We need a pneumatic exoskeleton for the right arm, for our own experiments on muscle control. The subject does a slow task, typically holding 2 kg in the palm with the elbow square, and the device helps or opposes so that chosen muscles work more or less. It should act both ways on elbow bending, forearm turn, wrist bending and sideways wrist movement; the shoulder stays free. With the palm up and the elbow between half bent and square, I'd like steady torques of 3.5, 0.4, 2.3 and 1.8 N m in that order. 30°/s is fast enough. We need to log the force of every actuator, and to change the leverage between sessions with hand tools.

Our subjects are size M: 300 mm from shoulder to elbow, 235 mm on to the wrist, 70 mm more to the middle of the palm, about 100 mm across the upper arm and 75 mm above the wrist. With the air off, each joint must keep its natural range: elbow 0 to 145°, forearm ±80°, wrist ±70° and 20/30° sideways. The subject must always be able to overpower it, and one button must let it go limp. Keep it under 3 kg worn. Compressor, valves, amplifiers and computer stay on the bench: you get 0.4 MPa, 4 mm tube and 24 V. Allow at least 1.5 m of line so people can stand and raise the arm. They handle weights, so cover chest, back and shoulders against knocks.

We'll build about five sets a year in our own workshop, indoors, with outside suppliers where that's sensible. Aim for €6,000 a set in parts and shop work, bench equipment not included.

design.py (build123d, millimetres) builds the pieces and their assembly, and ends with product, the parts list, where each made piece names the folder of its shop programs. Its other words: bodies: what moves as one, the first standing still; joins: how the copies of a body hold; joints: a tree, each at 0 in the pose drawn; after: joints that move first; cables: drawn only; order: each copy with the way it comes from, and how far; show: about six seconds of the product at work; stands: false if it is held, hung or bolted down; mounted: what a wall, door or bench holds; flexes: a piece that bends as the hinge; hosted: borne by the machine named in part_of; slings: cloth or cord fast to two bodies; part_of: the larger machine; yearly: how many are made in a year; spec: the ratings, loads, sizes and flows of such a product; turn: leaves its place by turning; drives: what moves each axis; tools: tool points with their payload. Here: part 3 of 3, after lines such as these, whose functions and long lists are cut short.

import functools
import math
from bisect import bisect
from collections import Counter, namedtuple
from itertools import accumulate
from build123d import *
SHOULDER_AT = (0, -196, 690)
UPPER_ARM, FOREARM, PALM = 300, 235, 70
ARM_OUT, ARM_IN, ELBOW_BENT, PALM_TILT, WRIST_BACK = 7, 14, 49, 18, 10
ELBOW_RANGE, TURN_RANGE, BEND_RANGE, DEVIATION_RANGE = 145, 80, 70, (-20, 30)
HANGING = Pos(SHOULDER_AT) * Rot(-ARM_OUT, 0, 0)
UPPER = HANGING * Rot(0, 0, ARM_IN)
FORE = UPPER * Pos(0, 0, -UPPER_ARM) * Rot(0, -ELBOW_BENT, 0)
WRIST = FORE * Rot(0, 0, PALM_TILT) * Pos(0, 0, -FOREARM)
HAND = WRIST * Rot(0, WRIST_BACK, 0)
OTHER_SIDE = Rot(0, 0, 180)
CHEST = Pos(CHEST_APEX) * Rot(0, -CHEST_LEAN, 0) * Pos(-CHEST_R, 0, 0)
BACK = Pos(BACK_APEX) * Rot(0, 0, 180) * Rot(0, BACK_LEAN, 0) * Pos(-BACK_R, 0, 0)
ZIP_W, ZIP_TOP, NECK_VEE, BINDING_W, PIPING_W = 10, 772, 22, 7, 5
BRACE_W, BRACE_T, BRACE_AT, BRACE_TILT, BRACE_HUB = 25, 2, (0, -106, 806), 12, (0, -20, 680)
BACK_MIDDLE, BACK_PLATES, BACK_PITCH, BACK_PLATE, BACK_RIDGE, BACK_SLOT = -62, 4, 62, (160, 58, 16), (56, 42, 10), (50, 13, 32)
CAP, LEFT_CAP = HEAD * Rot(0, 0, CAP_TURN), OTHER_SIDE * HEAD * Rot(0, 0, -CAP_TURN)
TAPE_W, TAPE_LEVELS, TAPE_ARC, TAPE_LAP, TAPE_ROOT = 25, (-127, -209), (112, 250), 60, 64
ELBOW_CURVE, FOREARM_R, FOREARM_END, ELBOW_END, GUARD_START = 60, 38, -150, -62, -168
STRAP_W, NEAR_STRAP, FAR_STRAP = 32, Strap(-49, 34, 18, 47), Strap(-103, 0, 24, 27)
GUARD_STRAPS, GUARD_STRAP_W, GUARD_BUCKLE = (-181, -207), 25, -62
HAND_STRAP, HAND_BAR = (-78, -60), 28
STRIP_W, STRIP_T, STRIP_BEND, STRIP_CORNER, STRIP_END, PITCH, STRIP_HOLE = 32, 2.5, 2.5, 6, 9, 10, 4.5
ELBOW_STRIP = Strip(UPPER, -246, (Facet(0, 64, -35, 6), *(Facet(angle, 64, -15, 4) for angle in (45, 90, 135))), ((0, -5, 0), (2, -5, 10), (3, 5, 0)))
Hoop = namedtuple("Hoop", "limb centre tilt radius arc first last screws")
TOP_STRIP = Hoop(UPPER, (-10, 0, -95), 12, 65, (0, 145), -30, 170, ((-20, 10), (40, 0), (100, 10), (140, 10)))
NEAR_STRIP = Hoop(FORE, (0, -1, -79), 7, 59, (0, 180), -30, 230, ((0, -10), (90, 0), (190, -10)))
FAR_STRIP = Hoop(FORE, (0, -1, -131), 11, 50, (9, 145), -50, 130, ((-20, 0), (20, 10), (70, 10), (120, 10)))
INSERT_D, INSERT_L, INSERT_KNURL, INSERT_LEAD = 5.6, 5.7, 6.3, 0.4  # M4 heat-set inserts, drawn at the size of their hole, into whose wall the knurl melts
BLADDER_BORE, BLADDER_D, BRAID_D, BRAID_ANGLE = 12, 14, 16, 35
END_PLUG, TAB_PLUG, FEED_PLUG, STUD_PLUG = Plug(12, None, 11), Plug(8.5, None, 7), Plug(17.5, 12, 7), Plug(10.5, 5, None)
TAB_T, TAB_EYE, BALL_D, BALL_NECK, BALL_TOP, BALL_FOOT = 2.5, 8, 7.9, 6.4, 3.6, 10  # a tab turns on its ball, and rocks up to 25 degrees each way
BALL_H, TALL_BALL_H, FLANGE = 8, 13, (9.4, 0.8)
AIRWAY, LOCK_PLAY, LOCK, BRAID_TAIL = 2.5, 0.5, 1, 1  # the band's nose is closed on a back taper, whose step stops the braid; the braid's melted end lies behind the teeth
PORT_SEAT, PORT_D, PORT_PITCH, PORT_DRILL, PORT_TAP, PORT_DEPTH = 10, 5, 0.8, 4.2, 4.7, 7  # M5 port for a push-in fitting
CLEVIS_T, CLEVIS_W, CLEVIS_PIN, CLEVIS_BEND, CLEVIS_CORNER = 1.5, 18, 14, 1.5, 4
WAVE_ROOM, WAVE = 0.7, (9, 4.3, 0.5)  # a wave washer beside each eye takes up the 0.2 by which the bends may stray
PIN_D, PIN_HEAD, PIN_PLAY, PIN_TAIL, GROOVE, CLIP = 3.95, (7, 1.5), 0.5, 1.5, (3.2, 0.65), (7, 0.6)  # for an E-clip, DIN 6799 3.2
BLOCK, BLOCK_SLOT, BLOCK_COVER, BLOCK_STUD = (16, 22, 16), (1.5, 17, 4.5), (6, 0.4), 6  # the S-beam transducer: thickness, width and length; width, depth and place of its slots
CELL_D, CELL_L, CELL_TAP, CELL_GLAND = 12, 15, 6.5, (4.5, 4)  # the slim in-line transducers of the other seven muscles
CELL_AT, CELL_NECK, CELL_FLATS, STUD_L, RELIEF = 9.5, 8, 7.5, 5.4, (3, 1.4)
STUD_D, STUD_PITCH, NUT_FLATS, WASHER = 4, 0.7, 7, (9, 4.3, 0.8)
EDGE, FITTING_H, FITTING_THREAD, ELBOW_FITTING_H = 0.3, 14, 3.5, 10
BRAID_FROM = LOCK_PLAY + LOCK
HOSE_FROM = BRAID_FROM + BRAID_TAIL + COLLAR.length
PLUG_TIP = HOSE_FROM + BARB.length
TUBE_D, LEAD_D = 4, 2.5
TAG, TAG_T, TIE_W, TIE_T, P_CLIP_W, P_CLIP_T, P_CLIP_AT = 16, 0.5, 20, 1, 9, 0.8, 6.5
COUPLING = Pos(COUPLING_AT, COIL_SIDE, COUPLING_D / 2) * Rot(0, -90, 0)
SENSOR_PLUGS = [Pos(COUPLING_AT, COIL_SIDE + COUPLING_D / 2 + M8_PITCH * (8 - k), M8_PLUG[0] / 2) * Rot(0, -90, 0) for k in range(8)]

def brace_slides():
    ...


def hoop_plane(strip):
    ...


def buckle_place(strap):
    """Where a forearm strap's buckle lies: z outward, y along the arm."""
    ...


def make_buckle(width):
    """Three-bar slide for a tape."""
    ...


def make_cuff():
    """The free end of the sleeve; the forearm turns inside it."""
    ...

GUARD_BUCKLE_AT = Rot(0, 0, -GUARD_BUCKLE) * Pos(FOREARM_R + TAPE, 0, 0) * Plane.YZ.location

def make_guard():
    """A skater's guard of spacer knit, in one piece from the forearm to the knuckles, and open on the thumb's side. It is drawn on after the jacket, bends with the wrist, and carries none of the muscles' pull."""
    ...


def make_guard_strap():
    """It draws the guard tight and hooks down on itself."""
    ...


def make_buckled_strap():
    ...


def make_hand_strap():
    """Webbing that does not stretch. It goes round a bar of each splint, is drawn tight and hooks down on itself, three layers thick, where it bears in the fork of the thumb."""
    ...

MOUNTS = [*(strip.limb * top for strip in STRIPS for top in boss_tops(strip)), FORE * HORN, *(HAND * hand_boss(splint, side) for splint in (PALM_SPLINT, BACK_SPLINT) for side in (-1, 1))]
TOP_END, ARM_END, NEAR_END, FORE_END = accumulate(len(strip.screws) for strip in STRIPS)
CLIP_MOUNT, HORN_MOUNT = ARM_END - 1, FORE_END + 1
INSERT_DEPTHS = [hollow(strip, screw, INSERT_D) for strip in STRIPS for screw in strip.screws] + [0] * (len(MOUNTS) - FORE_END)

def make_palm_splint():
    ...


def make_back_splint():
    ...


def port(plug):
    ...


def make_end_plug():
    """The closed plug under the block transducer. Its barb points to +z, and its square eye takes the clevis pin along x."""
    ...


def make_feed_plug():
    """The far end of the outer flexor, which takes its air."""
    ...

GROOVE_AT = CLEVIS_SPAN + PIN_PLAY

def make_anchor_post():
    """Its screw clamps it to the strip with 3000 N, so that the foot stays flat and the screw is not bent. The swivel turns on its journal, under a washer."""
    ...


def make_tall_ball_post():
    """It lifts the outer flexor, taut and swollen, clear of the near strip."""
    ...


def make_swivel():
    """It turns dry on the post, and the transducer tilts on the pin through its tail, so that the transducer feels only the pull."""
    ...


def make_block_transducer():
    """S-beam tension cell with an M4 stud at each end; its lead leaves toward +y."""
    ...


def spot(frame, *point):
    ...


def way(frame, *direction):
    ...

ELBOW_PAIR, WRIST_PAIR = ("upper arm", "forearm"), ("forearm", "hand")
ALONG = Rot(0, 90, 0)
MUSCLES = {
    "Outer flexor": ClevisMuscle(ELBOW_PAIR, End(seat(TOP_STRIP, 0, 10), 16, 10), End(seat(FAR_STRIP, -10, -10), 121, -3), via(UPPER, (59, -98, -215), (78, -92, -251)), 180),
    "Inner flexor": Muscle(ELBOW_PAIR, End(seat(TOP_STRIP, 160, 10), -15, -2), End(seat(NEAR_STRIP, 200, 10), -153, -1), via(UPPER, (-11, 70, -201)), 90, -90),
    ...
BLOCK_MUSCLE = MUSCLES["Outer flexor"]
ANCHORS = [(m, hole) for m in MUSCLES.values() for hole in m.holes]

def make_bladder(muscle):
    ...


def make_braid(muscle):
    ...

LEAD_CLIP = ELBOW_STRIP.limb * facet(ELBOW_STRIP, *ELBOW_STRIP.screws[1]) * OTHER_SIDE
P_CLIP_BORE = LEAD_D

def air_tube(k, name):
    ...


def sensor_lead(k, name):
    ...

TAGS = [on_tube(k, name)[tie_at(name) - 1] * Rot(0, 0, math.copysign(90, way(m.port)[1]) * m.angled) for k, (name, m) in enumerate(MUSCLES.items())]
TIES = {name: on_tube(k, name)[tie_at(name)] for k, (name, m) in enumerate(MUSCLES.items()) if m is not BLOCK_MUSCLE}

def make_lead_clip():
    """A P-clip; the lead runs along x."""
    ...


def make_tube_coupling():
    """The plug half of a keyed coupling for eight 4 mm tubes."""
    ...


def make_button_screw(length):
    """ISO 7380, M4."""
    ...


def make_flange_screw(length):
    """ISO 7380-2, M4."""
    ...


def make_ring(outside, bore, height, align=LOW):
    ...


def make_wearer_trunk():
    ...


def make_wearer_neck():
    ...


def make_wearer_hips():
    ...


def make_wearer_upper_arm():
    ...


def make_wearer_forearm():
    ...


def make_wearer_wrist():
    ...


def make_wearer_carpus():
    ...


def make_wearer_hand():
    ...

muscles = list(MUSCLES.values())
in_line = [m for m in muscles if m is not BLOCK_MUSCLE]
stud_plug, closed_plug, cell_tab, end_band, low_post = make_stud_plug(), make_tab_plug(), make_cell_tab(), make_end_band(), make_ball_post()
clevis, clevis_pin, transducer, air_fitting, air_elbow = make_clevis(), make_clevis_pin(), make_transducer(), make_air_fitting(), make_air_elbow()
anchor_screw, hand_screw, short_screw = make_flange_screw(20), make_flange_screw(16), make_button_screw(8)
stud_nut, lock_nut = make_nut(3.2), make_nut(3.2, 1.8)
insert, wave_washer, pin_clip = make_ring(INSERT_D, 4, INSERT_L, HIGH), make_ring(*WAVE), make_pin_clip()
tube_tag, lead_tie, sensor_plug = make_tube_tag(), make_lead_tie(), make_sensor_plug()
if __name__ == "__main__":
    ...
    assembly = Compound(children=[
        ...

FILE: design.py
        FORE * make_cuff(),  # Cuff-1
        HAND * make_guard(),  # Guard-1
        WRIST * Pos(0, 0, FOREARM + GUARD_STRAPS[0]) * make_guard_strap(),  # Guard strap-1
        WRIST * Pos(0, 0, FOREARM + GUARD_STRAPS[1]) * make_buckled_strap(),  # Buckled strap-1
        WRIST * Pos(0, 0, FOREARM + GUARD_STRAPS[1]) * GUARD_BUCKLE_AT * make_buckle(GUARD_STRAP_W),  # Guard buckle-1
        HAND * make_hand_strap(),  # Hand strap-1
        HAND * make_palm_splint(),  # Palm splint-1
        HAND * make_back_splint(),  # Back splint-1
        *[mount * Pos(0, 0, -depth) * insert for mount, depth in zip(MOUNTS, INSERT_DEPTHS)],  # Insert
        *[mount * Pos(0, 0, STRIP_T + P_CLIP_T * (k == CLIP_MOUNT)) * short_screw for k, mount in enumerate(MOUNTS[:FORE_END], 1)],  # Mount screw
        LEAD_CLIP * make_lead_clip(),  # Lead clip-1
        BLOCK_MUSCLE.near * make_anchor_post(),  # Anchor post-1
        BLOCK_MUSCLE.swivel * make_swivel(),  # Swivel-1
        BLOCK_MUSCLE.washer * make_ring(*WASHER),  # Post washer-1
        BLOCK_MUSCLE.washer * Pos(0, 0, WASHER[2]) * make_button_screw(30),  # Post screw-1
        BLOCK_MUSCLE.cell * make_block_transducer(),  # Block transducer-1
        *[place * clevis for place in BLOCK_MUSCLE.clevises],  # Clevis
        *[place * Pos(0, 0, CLEVIS_T) * stud_nut for place in BLOCK_MUSCLE.clevises],  # Stud nut
        *[pin * clevis_pin for pin in BLOCK_MUSCLE.pins],  # Clevis pin
        *[pin * Pos(0, 0, -GROOVE_AT - GROOVE[1]) * pin_clip for pin in BLOCK_MUSCLE.pins],  # Pin clip
        *[pin * Pos(0, 0, -CLEVIS_T - WAVE[2]) * wave_washer for pin in BLOCK_MUSCLE.pins],  # Wave washer
        BLOCK_MUSCLE.plugs[0] * make_end_plug(),  # End plug-1
        BLOCK_MUSCLE.plugs[1] * make_feed_plug(),  # Feed plug-1
        BLOCK_MUSCLE.far * make_tall_ball_post(),  # Tall ball post-1
        BLOCK_MUSCLE.far * Pos(0, 0, TALL_BALL_H + BALL_TOP) * make_flange_screw(25),  # Flexor screw-1
        *[m.tab * cell_tab for m in in_line],  # Cell tab
        *[m.cell * transducer for m in in_line],  # Transducer
        *[m.plugs[0] * stud_plug for m in in_line],  # Stud plug
        *[m.plugs[1] * closed_plug for m in in_line],  # Tab plug
        *[hole.top * low_post for m, hole in ANCHORS if m in in_line],  # Ball post
        *[hole.top * Pos(0, 0, BALL_H + BALL_TOP) * anchor_screw for m, hole in ANCHORS if m in in_line and hole.out],  # Anchor screw
        *[hole.top * Pos(0, 0, BALL_H + BALL_TOP) * hand_screw for _, hole in ANCHORS if not hole.out],  # Hand screw
        *[hole.under * lock_nut for _, hole in ANCHORS if hole.out],  # Anchor nut
        *[shoulder * Pos(0, 0, LOCK_PLAY) * end_band for m in muscles for shoulder in m.shoulders],  # End band
        *[m.port * air_elbow for m in muscles if m.angled],  # Air elbow
        *[m.port * air_fitting for m in muscles if not m.angled],  # Air fitting
        Location() * make_bladder("Outer flexor"),  # Outer flexor bladder-1
        Location() * make_braid("Outer flexor"),  # Outer flexor braid-1
        Location() * make_bladder("Inner flexor"),  # Inner flexor bladder-1
        Location() * make_braid("Inner flexor"),  # Inner flexor braid-1
        Location() * make_bladder("Outer extensor"),  # Outer extensor bladder-1
        Location() * make_braid("Outer extensor"),  # Outer extensor braid-1
        Location() * make_bladder("Inner extensor"),  # Inner extensor bladder-1
        Location() * make_braid("Inner extensor"),  # Inner extensor braid-1
        Location() * make_bladder("Outer palm"),  # Outer palm bladder-1
        Location() * make_braid("Outer palm"),  # Outer palm braid-1
        Location() * make_bladder("Inner palm"),  # Inner palm bladder-1
        Location() * make_braid("Inner palm"),  # Inner palm braid-1
        Location() * make_bladder("Outer back"),  # Outer back bladder-1
        Location() * make_braid("Outer back"),  # Outer back braid-1
        Location() * make_bladder("Inner back"),  # Inner back bladder-1
        Location() * make_braid("Inner back"),  # Inner back braid-1
        *[place * tube_tag for place in TAGS],  # Tube tag
        *[place * lead_tie for place in TIES.values()],  # Lead tie
        COUPLING * make_tube_coupling(),  # Tube coupling-1
        *[place * sensor_plug for place in SENSOR_PLUGS],  # Sensor plug
        Location() * make_wearer_trunk(),  # Wearer trunk-1
        Location() * make_wearer_neck(),  # Wearer neck-1
        Location() * make_wearer_hips(),  # Wearer hips-1
        UPPER * make_wearer_upper_arm(),  # Wearer upper arm-1
        FORE * make_wearer_forearm(),  # Wearer forearm-1
        HAND * make_wearer_wrist(),  # Wearer wrist-1
        HAND * make_wearer_carpus(),  # Wearer carpus-1
        HAND * make_wearer_hand(),  # Wearer hand-1
    ])


# ================================================================ the product

def copies(name, last, first=1):
    return [f"{name}-{k}" for k in range(first, last + 1)]


def one(*names):
    return [f"{name}-1" for name in names]


def fixings(before, last):
    return [*copies("Insert", last, before + 1), *copies("Mount screw", last, before + 1)]


def made(name, material, finish, **more):
    return {name: {"folder": name.lower().replace(" ", "_"), "material": material, "finish": finish, **more}}


def each(names, material, finish):
    return {key: value for name in names for key, value in made(name, material, finish).items()}


def of_jacket(names, material, finish):
    return {name: {"bought": f"{name.lower()} of a stock padded mesh jacket, size M", "material": material, "finish": finish} for name in names}


def tapped(plug):
    return [thread(False, PORT_D, PORT_PITCH, spot(port(plug)), spot(port(plug), 0, 0, -PORT_TAP))]


def thread(male, d, pitch, start, end):
    return {"male": male, "d": d, "pitch": pitch, "from": list(start), "to": list(end)}


def m4(male, start, end):
    return thread(male, STUD_D, STUD_PITCH, (0, 0, start), (0, 0, end))


def flanged(length):
    return {"bought": f"flanged button head screw M4 x {length}", "material": "stainless steel 304", "finish": "stainless steel", "threads": [m4(True, 0, -length)]}


def put(names, frame, direction, travel):
    return {"put": [names] if isinstance(names, str) else names, "from": way(frame, *direction), "travel": travel}


def wound(*names):
    return [{"put": [name], "in_place": "wound"} for name in names]


JACKET, MESH, PADDING, PLASTIC, WEBBING = "#2b2b2d fabric", "#4a3a36 fabric", "#232425 fabric", "#3a3a3d plastic", "#1d1e1f fabric"
ALUMINIUM, STAINLESS, TURNED_STAINLESS = ("aluminium 5052-H32", "aluminium"), ("stainless steel 304", "stainless steel"), ("stainless steel 303", "stainless steel")
ANODISED = ("aluminium 6061-T6", "black anodised aluminium")
M5_MALE = [thread(True, PORT_D, PORT_PITCH, (0, 0, 0), (0, 0, -FITTING_THREAD))]
PIECES = {
    **of_jacket(("Back panel", "Right front", "Left front", "Front yoke", "Rear yoke", "Left sleeve"), "fabric", JACKET),
    **of_jacket(("Upper sleeve", "Outer elbow sleeve", "Inner elbow sleeve", "Forearm sleeve", "Cuff"), "fabric", MESH),
    **of_jacket(("Right shoulder pad", "Left shoulder pad", "Forearm pad"), "felt", PADDING),
    **of_jacket(("Biceps cushion",), "foam", PADDING),
    **each(("Right chest pad", "Left chest pad", "Back liner", "Back pad", "Arm pad", "Triceps pad", "Biceps pad"), "foam", PADDING),
    **made("Frame tape", "fabric", WEBBING),
    **each(("Right chest plate", "Left chest plate", "Back plate", "Right shoulder cap", "Left shoulder cap", "Arm frame", "Forearm shell", "Palm splint", "Back splint"), "PA12", PLASTIC),

    **made("Red plate", "PA12", "#d8382b plastic"),
    **each(("Top strip", "Elbow strip", "Near strip", "Far strip"), *ALUMINIUM),
    **made("Clevis", *STAINLESS),
    **each(("End plug", "Tab plug"), *ANODISED),
    **made("Feed plug", *ANODISED, threads=tapped(FEED_PLUG)),
    **made("Stud plug", *ANODISED, threads=[*tapped(STUD_PLUG), m4(True, -RELIEF[1], -STUD_L)]),
    **made("Cell tab", *ANODISED, threads=[m4(True, CELL_AT + RELIEF[1], CELL_AT + STUD_L)]),
    **made("End band", "aluminium 6061-T4", "aluminium", set=True),
    **each(("Anchor post", "Ball post", "Tall ball post", "Clevis pin"), *TURNED_STAINLESS),
    **made("Swivel", "acetal (POM)", "white plastic"),
    "Guard": {"bought": "skater's wrist guard of 3 mm spacer knit, right hand, size M, without its splints", "material": "fabric", "finish": PADDING},
    **of_jacket(("Zip",), "fabric", "#151516 plastic"),
    "Waist belt": {"bought": "ribbed elastic belt 136 mm with hook-and-loop ends", "material": "fabric", "finish": "#303236 fabric"},
    **of_jacket(("Right neck binding", "Left neck binding", "Right seam tape", "Left seam tape", "Right cap tape", "Left cap tape"), "fabric", WEBBING),
    **{f"{side} chest piping": {"bought": f"binding tape {PIPING_W} mm", "material": "fabric", "finish": "#3b3c3f fabric"} for side in ("Right", "Left")},
    **{f"{side} shoulder strap": {"bought": f"webbing {BRACE_W} mm", "material": "fabric", "finish": "#3b4147 fabric"} for side in ("Right", "Left")},
    **{name: {"bought": f"hook-and-loop strap {width} mm, of polyester webbing that does not stretch", "material": "fabric", "finish": WEBBING}
       for name, width in (("Arm strap", TAPE_W), ("Near strap", STRAP_W), ("Far strap", STRAP_W), ("Guard strap", GUARD_STRAP_W), ("Buckled strap", GUARD_STRAP_W), ("Hand strap", HAND_STRAP[1] - HAND_STRAP[0]))},
    **{name: {"bought": f"three-bar slide {width} mm", "material": "acetal (POM)", "finish": "#45464a plastic"} for name, width in (("Buckle", STRAP_W), ("Guard buckle", GUARD_STRAP_W), ("Shoulder slide", BRACE_W))},
    **{f"{name} bladder": {"bought": f"latex tube {BLADDER_BORE} x {BLADDER_D}, cut to {m.path(HOSE_FROM).length:.0f}", "material": "rubber NR", "finish": "#c89a4a rubber", "tube": BLADDER_D} for name, m in MUSCLES.items()},
    **{f"{name} braid": {"bought": f"braided polyester sleeve {BRAID_D} mm, {BRAID_ANGLE} degree braid, cut hot to {m.path(BRAID_FROM).length:.0f}", "material": "fabric", "finish": "#2c2c2e fabric"} for name, m in MUSCLES.items()},
    "Block transducer": {"bought": "S-beam load cell 500 N, 2 mV/V, 350 ohm, M4 studs", "material": "aluminium 7075-T6", "finish": "aluminium",
                         "threads": [m4(True, end * BLOCK[2] / 2, end * (BLOCK[2] / 2 + BLOCK_STUD)) for end in (-1, 1)]},
    "Transducer": {"bought": "in-line load cell 500 N, 2 mV/V, 350 ohm, tapped M4", "material": "stainless steel 304", "finish": "blackened steel",
                   "threads": [m4(False, end * CELL_L / 2, end * (CELL_L / 2 - CELL_TAP)) for end in (-1, 1)]},
    "Air fitting": {"bought": "push-in fitting M5 for 4 mm tube, with gasket", "material": "brass C360", "finish": "nickel", "threads": M5_MALE},
    "Air elbow": {"bought": "push-in elbow M5 for 4 mm tube, with gasket", "material": "brass C360", "finish": "nickel", "threads": M5_MALE},
    # Mount screws, hand screws, studs and stud nuts go in with thread locker, which also keeps port and lead turned as drawn; an anchor is moved to another hole with a 7 mm spanner and a hexagon key.
    "Hand screw": flanged(16), "Anchor screw": flanged(20), "Flexor screw": flanged(25),
    "Post screw": {"bought": "ISO7380 M4x30"}, "Anchor nut": {"bought": "ISO10511 M4"}, "Mount screw": {"bought": "ISO7380 M4x8"},
    "Stud nut": {"bought": "ISO4032 M4"}, "Pin clip": {"bought": "DIN6799 3.2"}, "Wave washer": {"bought": "DIN137 M4"}, "Post washer": {"bought": "ISO7089 M4"},
    "Insert": {"bought": f"heat-set insert M4 x {INSERT_L}, {INSERT_KNURL} over the knurl, for a {INSERT_D} hole", "material": "brass C360", "finish": "brass",
               "threads": [thread(False, STUD_D, STUD_PITCH, (0, 0, 0), (0, 0, -INSERT_L))]},
    "Lead tie": {"bought": f"hook-and-loop cable tie {TIE_W} mm", "material": "fabric", "finish": WEBBING},
    "Lead clip": {"bought": f"P-clip {P_CLIP_BORE} mm for an M4 screw", "material": "PA6", "finish": "black plastic"},
    "Tube tag": {"bought": "flag label 16 mm", "material": "card", "finish": "white plastic"},
    "Tube coupling": {"bought": "multi-tube coupling, plug half, 8 x 4 mm", "material": "acetal (POM)", "finish": "#8b8f94 plastic"},
    "Sensor plug": {"bought": "M8 plug, 4 pins, shielded", "material": "PA6", "finish": "#8b8f94 plastic", "grams": 5},
    **{f"Wearer {part}": {"bought": f"the wearer's {part}", "prop": True, "material": "foam", "finish": colour}
       for part, colour in (("trunk", "#202022 plastic"), *((part, "#d9a283 plastic") for part in ("neck", "upper arm", "forearm", "wrist", "carpus", "hand")), ("hips", "#44648a plastic"))},
}

BODIES = {
    "trunk": one("Back panel"),
    "upper arm": [*one("Right shoulder pad", "Right shoulder cap", "Upper sleeve", "Arm pad", "Triceps pad", "Arm strap", "Biceps pad", "Biceps cushion", "Arm frame", "Red plate", "Top strip", "Elbow strip", "Wearer upper arm"),
                  *copies("Frame tape", 2), "Lead clip-1", *fixings(0, ARM_END)],
    "forearm": [*one("Forearm pad", "Forearm shell", "Near strap", "Far strap", "Near strip", "Far strip", "Cuff", "Wearer forearm"), *copies("Forearm sleeve", 2), *copies("Buckle", 2),
                *fixings(ARM_END, FORE_END), f"Insert-{HORN_MOUNT}"],
    "wrist": one("Guard", "Guard strap", "Buckled strap", "Guard buckle", "Wearer wrist"),
    "carpus": one("Wearer carpus"),
    "hand": [*one("Palm splint", "Back splint", "Hand strap", "Wearer hand"), *copies("Insert", len(MOUNTS), HORN_MOUNT + 1)],
}
SEAMS = (
    ("Back panel-1", "Right front-1", "Left front-1", "Back liner-1", "Right shoulder strap-1", "Left shoulder strap-1", "Waist belt-1", "Rear yoke-1", "Front yoke-2"),
    ("Right front-1", "Zip-1", "Right neck binding-1", "Right chest pad-1", "Front yoke-1"),
    ("Left front-1", "Zip-1", "Left neck binding-1", "Left chest pad-1", "Rear yoke-2"),
    ("Right shoulder strap-1", "Shoulder slide-1"), ("Left shoulder strap-1", "Shoulder slide-2"),
    *(one(f"{side} chest pad", f"{side} chest piping", f"{side} chest plate") for side in ("Right", "Left")), ("Back pad-1", "Back liner-1", *copies("Back plate", BACK_PLATES)),
    ("Front yoke-1", "Rear yoke-1", "Right seam tape-1", "Right cap tape-1", "Right shoulder pad-1", "Upper sleeve-1"), ("Rear yoke-1", "Right shoulder pad-1", "Upper sleeve-1"),
    ("Front yoke-2", "Rear yoke-2", "Left seam tape-1", "Left shoulder pad-1", "Left sleeve-1"), ("Rear yoke-2", "Left cap tape-1", "Left sleeve-2"), ("Left sleeve-1", "Left sleeve-2"),
    ("Right shoulder pad-1", *one("Right shoulder cap", "Right seam tape", "Right cap tape", "Arm pad")), ("Left shoulder pad-1", *one("Left shoulder cap", "Left seam tape", "Left cap tape")),
    ("Upper sleeve-1", "Arm pad-1", "Outer elbow sleeve-1", "Inner elbow sleeve-1"), ("Arm strap-1", "Arm frame-1", "Biceps pad-1", "Frame tape-1"), ("Arm frame-1", "Arm pad-1", *copies("Frame tape", 2)),
    ("Biceps pad-1", "Arm frame-1"), ("Outer elbow sleeve-1", "Inner elbow sleeve-1", "Forearm sleeve-1"), ("Inner elbow sleeve-1", "Forearm sleeve-2"),
    ("Forearm sleeve-1", "Forearm sleeve-2", "Forearm pad-1", "Cuff-1"), ("Forearm pad-1", "Forearm shell-1"),
    ("Near strap-1", "Forearm shell-1", "Buckle-1"), ("Far strap-1", "Forearm shell-1", "Buckle-2"),
    one("Guard", "Guard strap", "Buckled strap", "Palm splint", "Back splint"), ("Buckled strap-1", "Guard buckle-1"), one("Hand strap", "Palm splint", "Back splint"),
)
JOINS = [[first, other, "sew"] for first, *others in SEAMS for other in others]
# The red plate is bonded with epoxy, and the foams that are too thick to sew with contact adhesive.
JOINS += [["Red plate-1", "Arm frame-1", "glue"], ["Triceps pad-1", "Arm pad-1", "glue"], ["Biceps cushion-1", "Biceps pad-1", "glue"]]
JOINS += [[clip, pin, "snap"] for clip, pin in zip(copies("Pin clip", 2), copies("Clevis pin", 2))]
JOINS += [[f"Insert-{k}", shell, "press"] for k, shell in enumerate(["Arm frame-1"] * ARM_END + ["Forearm shell-1"] * (HORN_MOUNT - ARM_END) + ["Palm splint-1"] * 2 + ["Back splint-1"] * 2, 1)]
JOINS += [["Wearer trunk-1", "Wearer hips-1", "rests"], ["Wearer neck-1", "Wearer trunk-1", "rests"], ["Waist belt-1", "Wearer hips-1", "rests"], ["Wearer hand-1", "Hand strap-1", "rests"]]
JOINS += [["Wearer upper arm-1", "Upper sleeve-1", "rests"], ["Wearer forearm-1", "Forearm sleeve-1", "rests"], ["Guard-1", "Wearer forearm-1", "rests"]]
JOINS += [["Wearer wrist-1", "Guard-1", "rests"], ["Wearer carpus-1", "Wearer wrist-1", "rests"], ["Wearer carpus-1", "Wearer hand-1", "rests"]]
SLINGS = [[cloth, "trunk", "upper arm"] for cloth in one("Front yoke", "Rear yoke", "Right seam tape", "Right cap tape")]
SLINGS += [[sleeve, *ELBOW_PAIR] for sleeve in one("Outer elbow sleeve", "Inner elbow sleeve")]
SLINGS += [["Guard-1", "wrist", "hand"]]


COUNT = Counter()


def further(*names):
    """The next copy of each piece."""
    COUNT.update(names)
    return [f"{name}-{COUNT[name]}" for name in names]


def on_mounts(name, last, first):
    return [put(f"{name}-{k}", MOUNTS[k - 1], (0, 0, 1), 15) for k in range(first, last + 1)]


def strip_steps(name, strip, before, direction, *under_head):
    """The strip slides over its bosses, and the screws go in from outside."""
    frame = strip.limb * hoop_plane(strip) if isinstance(strip, Hoop) else strip.limb
    return [put(f"{name}-1", frame, direction, 120), *under_head, *on_mounts("Mount screw", before + len(strip.screws), before + 1)]


def clevis_steps(m):
    steps = [{"put": one("Block transducer")}]
    for k, (place, pin, eye) in enumerate(zip(m.clevises, m.pins, one("Swivel", "End plug")), 1):
        steps += [put(f"Clevis-{k}", place, (0, 0, 1), 10), put(f"Stud nut-{k}", place, (0, 0, 1), 25), put(eye, place, (0, 0, 1), 20),
                  put(f"Wave washer-{k}", place, (0, 1, 0), 15), put(f"Clevis pin-{k}", pin, (0, 0, 1), 20), put(f"Pin clip-{k}", pin, (-1, 0, 0), 10)]
    return steps


def bench_steps(m, end):
    """One end of a muscle, as it is put together on the bench."""
    if end:
        steps = [{"put": [PLUGS[m][end]]}]
    elif m is BLOCK_MUSCLE:
        steps = clevis_steps(m)
    else:
        steps = [{"put": further("Transducer")}, put(further("Cell tab"), m.tab, (0, 0, -1), 10), put(PLUGS[m][end], m.tab, (0, 0, 1), 10)]
    return steps + ([put(further("Air elbow" if m.angled else "Air fitting"), m.port, (0, 0, 1), 10)] if end == m.fed else [])


def anchor_steps(m, end, group):
    """A nut goes down beside the strip and slides in under it; post, muscle end and screw follow from outside."""
    hole = m.holes[end]
    if m is BLOCK_MUSCLE:
        post, *screw = further("Tall ball post", "Flexor screw") if end else further("Anchor post", "Post washer", "Post screw")
    else:
        post, *screw = further("Ball post", "Anchor screw" if hole.out else "Hand screw")
    nut = [{"put": further("Anchor nut"), "path": [hole.out, way(hole.top, 0, 0, 60)]}] if hole.out else []
    eye = m.plugs[1] if end else hole.top * ALONG if m is BLOCK_MUSCLE else m.tab
    return [*nut, put(post, hole.top, (0, 0, 1), 35), put(f"@{group}", eye, (-1, 0, 0), 35), *(put(part, hole.top, (0, 0, 1), 35) for part in screw)]


WORLD, PLUGS, BENCH, HOOKED = Location(), {}, [], {body: [] for body in BODIES}
for name, m in MUSCLES.items():
    hoses = one(f"{name} bladder", f"{name} braid")
    PLUGS[m] = further("End plug", "Feed plug") if m is BLOCK_MUSCLE else further("Stud plug", "Tab plug")
    for end, (body, plug_copy) in enumerate(zip(m.bodies, PLUGS[m])):
        group, (band_copy,) = f"{name.lower()} end {end + 1}", further("End band")
        bench, anchor = bench_steps(m, end), anchor_steps(m, end, group)
        BENCH.append({"group": group, "steps": bench})
        HOOKED[body] += anchor
        BODIES[body] += [band_copy, *(copy for step in bench + anchor for copy in step["put"] if copy != f"@{group}")]
        JOINS += [[band_copy, plug_copy, "crimp"], [band_copy, hoses[1], "crimp"], [hoses[0], plug_copy, "crimp"]]
    BODIES[m.bodies[m.fed]] += further("Tube tag", *["Lead tie"] * (name in TIES))
    BODIES["wrist" if m.wrist else "trunk"] += hoses
    SLINGS += [[hose_copy, *m.bodies] for hose_copy in hoses]

# Each shell is sewn on, through its stitch holes, before any metal but its inserts is fitted to it.
ORDER = [
    {"put": one("Wearer hips")}, put("Wearer trunk-1", WORLD, (0, 0, 1), 30), put("Wearer neck-1", WORLD, (0, 0, 1), 60),
    put("Back panel-1", WORLD, (-1, 0, 0), 150), *(put(front, WORLD, (1, 0, 0), 200) for front in one("Right front", "Left front", "Zip", "Right neck binding", "Left neck binding")),
    *wound(*one("Waist belt", "Right shoulder strap", "Left shoulder strap")), *(put(f"Shoulder slide-{k}", place, (0, 0, 1), 10) for k, place in enumerate(brace_slides(), 1)),
    *(put(piece, CHEST, (1, 0, 0), 60) for piece in one("Right chest pad", "Left chest pad", "Right chest piping", "Left chest piping", "Right chest plate", "Left chest plate")),
    *(put(ply, BACK, (1, 0, 0), 40) for ply in (*one("Back liner", "Back pad"), copies("Back plate", BACK_PLATES))),
    put(["Front yoke-1", "Rear yoke-2"], WORLD, (1, 0, 0), 200), put(["Rear yoke-1", "Front yoke-2"], WORLD, (-1, 0, 0), 160),
    put(one("Right seam tape", "Left seam tape"), WORLD, (0, 0, 1), 30), put(one("Right cap tape", "Left cap tape"), WORLD, (1, 0, 0), 30),
    *(put(f"{side} shoulder {piece}-1", cap, (0, -1, 0), 70) for side, cap in (("Right", CAP), ("Left", LEFT_CAP)) for piece in ("pad", "cap")),
    *(put(half, OTHER_SIDE * HANGING, (0, 0, -1), 40) for half in copies("Left sleeve", 2)),
    *BENCH,
    {"group": "upper frame", "steps": [{"put": one("Arm frame")}, *on_mounts("Insert", ARM_END, 1), put("Triceps pad-1", UPPER, (1, 0, 0), 80), put("Arm pad-1", UPPER, (0, 0, 1), 200), *wound(*copies("Frame tape", 2))]},
    {"group": "forearm frame", "steps": [{"put": one("Forearm shell")}, *on_mounts("Insert", HORN_MOUNT, ARM_END + 1), put("Forearm pad-1", FORE, (2, 0, 1), 120)]},
    *({"group": name.lower(), "steps": [{"put": one(name)}, *on_mounts("Insert", HORN_MOUNT + 2 * k, HORN_MOUNT + 2 * k - 1)]} for k, name in enumerate(("Palm splint", "Back splint"), 1)),
    {"group": "arm", "steps": [
        {"put": one("Wearer upper arm")}, put("Wearer forearm-1", UPPER, (0, 0, -1), 30), put("Upper sleeve-1", UPPER, (0, 0, 1), 260),
        *(put(piece, FORE, (0, side, 0), 60) for piece, side in (("Outer elbow sleeve-1", -1), ("Inner elbow sleeve-1", 1), ("Forearm sleeve-1", -1), ("Forearm sleeve-2", 1))), put("Cuff-1", FORE, (0, 0, -1), 80),
        put("@upper frame", UPPER, (0, 0, 1), 300), *wound("Arm strap-1"), put("Red plate-1", UPPER, (0, -1, 0), 30), put("Biceps pad-1", UPPER, (0, 0, 1), 180), put("Biceps cushion-1", UPPER, (1, -1, 0), 40),
        put("@forearm frame", FORE, (-2, 0, -1), 120), *wound(*one("Near strap", "Far strap")),
        *(put(f"Buckle-{k}", FORE * buckle_place(strap), (0, 0, 1), 10) for k, strap in enumerate((NEAR_STRAP, FAR_STRAP), 1)),
        *strip_steps("Top strip", TOP_STRIP, 0, (-1, 0, 0)), *strip_steps("Elbow strip", ELBOW_STRIP, TOP_END, (-1, -1, 0), put("Lead clip-1", LEAD_CLIP, (0, 0, 1), 10)), *HOOKED["upper arm"],
        *strip_steps("Near strip", NEAR_STRIP, ARM_END, (-1, 0, 0)), *strip_steps("Far strip", FAR_STRIP, NEAR_END, (-1, 0, 0)),
        # The wrist guard is a piece apart: it is drawn over the hand, and its straps close it round wrist and palm.
        *(put(part, FORE, (0, 0, -1), 30) for part in one("Wearer wrist", "Wearer carpus", "Wearer hand")), *wound(*one("Guard", "Guard strap", "Buckled strap")), put("Guard buckle-1", WRIST * GUARD_BUCKLE_AT, (0, 0, 1), 10),
        put("@palm splint", HAND, (3, 1, 0), 40), put("@back splint", HAND, (-1, 0, 0), 40), *wound("Hand strap-1"), *HOOKED["forearm"], *HOOKED["hand"]]},
    put("@arm", UPPER, (0, 0, -1), 40),
    *({"put": [f"{name} {layer_name}-1"], "in_place": "threaded"} for name in MUSCLES for layer_name in ("bladder", "braid")),
    *({"put": [f"End band-{2 * i + end}"], "along": f"{name} braid-1"} for i, name in enumerate(MUSCLES) for end in (1, 2)),
    *(put(f"{name}-{k}", place, (0, 0, 1), 10) for name, places in (("Tube tag", TAGS), ("Lead tie", TIES.values())) for k, place in enumerate(places, 1)),
    put(["Tube coupling-1", *copies("Sensor plug", len(MUSCLES))], WORLD, (0, 0, 1), 50),
]

product = {
    "name": "Pneumatic upper arm exoskeleton",
    "yearly": 5,
    "pieces": PIECES,
    "bodies": BODIES,
    "joins": JOINS,
    # The muscles are cut for work with the palm up, as drawn. They bend the elbow from -39 to 46, and straighten it from 46 to -9, from where the forearm sinks by its weight.
    # Past 46 the extensors are vented and slide to the sides of the cup. The forearm's three axes are driven separately, both ways, from -8 to 25, from -17 to 20 and from -13 to 20.
    # Further round, the muscles turn the forearm one way, back to palm up. For work with the thumb up their four posts go to columns 230, 130, -20 and 70 of the near strip, which moves the first window to 72.
    # Each joint, moved alone, has its whole range with no muscle stretched more than 14%, at which a braid locks. Over the elbow's last 8 degrees the forearm squeezes the biceps and its cushion, as on a bare arm.
    "joints": [
        {"name": "shoulder", "type": "ball", "on": "trunk", "moves": "upper arm", "at": list(SHOULDER_AT), "axis": way(UPPER), "hosted": True,
         "range": {"tilt": [-120, 50], "lean": [0, 90], "turn": [-90, 45]}, "after": {"shoulder.lean": 30}},
        {"name": "elbow", "type": "hinge", "on": "upper arm", "moves": "forearm", "at": spot(FORE), "axis": way(FORE, 0, -1, 0), "range": [-ELBOW_BENT, ELBOW_RANGE - ELBOW_BENT], "flexes": "Outer elbow sleeve-1",
         "after": {"shoulder.lean": 20}},
        {"name": "forearm rotation", "type": "hinge", "on": "forearm", "moves": "wrist", "at": spot(FORE, 0, 0, (FOREARM_END + GUARD_START) / 2), "axis": way(FORE), "range": [90 - PALM_TILT - TURN_RANGE, 90 - PALM_TILT + TURN_RANGE], "flexes": "Wearer forearm-1"},
        {"name": "wrist bending", "type": "hinge", "on": "wrist", "moves": "carpus", "at": spot(WRIST), "axis": way(WRIST, 0, -1, 0), "range": [WRIST_BACK - BEND_RANGE, WRIST_BACK + BEND_RANGE], "flexes": "Wearer wrist-1"},
        {"name": "wrist deviation", "type": "hinge", "on": "carpus", "moves": "hand", "at": spot(HAND), "axis": way(HAND, 1, 0, 0), "range": list(DEVIATION_RANGE), "flexes": "Wearer carpus-1"},
    ],
    "slings": SLINGS,
    "tools": [{"on": "Palm splint-1", "at": spot(HAND, 0, 0, -PALM), "payload_kg": 2}],
    # At 0.4 MPa a 35 degree braid on 14 mm gives 190 N at its cut length and nothing at 29% contraction. Less what the bladder takes, a muscle pulls nothing at 25%, and 7 N more for each 1% that it is longer.
    # Its transducer limits it to 60 N, and the wearer carries the rest of the load.
    # Rated is the weaker way, peak the stronger. Elbow: rated holds both ways from -4 to 36, where the inner flexor pulls alone on 59 mm and the extensors have 30 mm; peak is both flexors at 21, on 93 and 49 mm.
    # Forearm and wrist: as drawn, with the other two axes balanced; the forearm's peak is with the thumb up. Lever arms in mm of outer palm, inner palm, outer back and inner back:
    # turning -6, 1, 11, -7 (-23, -10, -5, -17 with the thumb up); bending 26, 35, -45, -46; deviation -35, 27, -24, 36. "by" names the plugs of one muscle of each axis
    "drives": [{"joint": joint, "by": list(PLUGS[MUSCLES[name]]), "rated": rated, "peak": peak, "speed": 30}
               for joint, name, rated, peak in (("elbow", "Inner flexor", 3.5, 8.5), ("forearm rotation", "Inner back", 0.4, 3.1), ("wrist bending", "Outer back", 2.3, 4.4), ("wrist deviation", "Outer palm", 1.8, 2.3))],
    # Air: compressor limited to 0.4 MPa, dump valve, eight electropneumatic regulators (24 V, 0.2 A each, 0 to 10 V) and a 3/2 vent valve after each (24 V, 0.1 A), all in the cabinet; one 4 mm tube from the coupling to each muscle.
    # Sensors: eight 350 ohm bridges on 5 V, 15 mA each, from the cabinet's amplifiers; each transducer has a shielded four-core lead with a plug of its own.
    # Stop: the button at the cabinet cuts the 24 V; the dump valve shuts off the supply, and the vent valves spring back and empty every muscle. Pulling the coupling vents them too. No brakes or encoders are worn.
    "cables": [*({"d": TUBE_D, "finish": "black plastic", "through": air_tube(k, name)} for k, name in enumerate(MUSCLES)),
               *({"d": LEAD_D, "finish": "black rubber", "through": sensor_lead(k, name)} for k, name in enumerate(MUSCLES))],
    "order": ORDER,
    "show": [{"move": {"elbow": -37}, "seconds": 1.3}, {"move": {"elbow": 36, "forearm rotation": -6}, "seconds": 2.5}, {"move": {"forearm rotation": 24}, "seconds": 1},
             {"move": {"forearm rotation": 10, "wrist bending": 12}, "seconds": 0.5}, {"move": {"wrist bending": -12}, "seconds": 0.8}, {"move": {"wrist bending": 0, "wrist deviation": -12}, "seconds": 0.5},
             {"move": {"elbow": 6, "wrist deviation": 18}, "seconds": 1}],
    "stands": False,
    "mounted": one("Back panel"),
    "part_of": "wearer's trunk and right arm",
    "spec": {"grams": 2500,
             "flows": [{"of": "air", "bar": 4, "in": spot(m.mouth, 0, 0, -2), "out": spot(m.shoulders[1 - m.fed], 0, 0, PLUG_TIP + 2), "bore": 2} for m in MUSCLES.values()],
             # A muscle that the wearer stretches 14% against full pressure pulls 275 N.
             "loads": [{"on": plug, "newtons": 275, "way": way(shoulder), "at": spot(shoulder, 0, 0, HOSE_FROM)} for m in MUSCLES.values() for plug, shoulder in zip(PLUGS[m], m.shoulders)]},
}
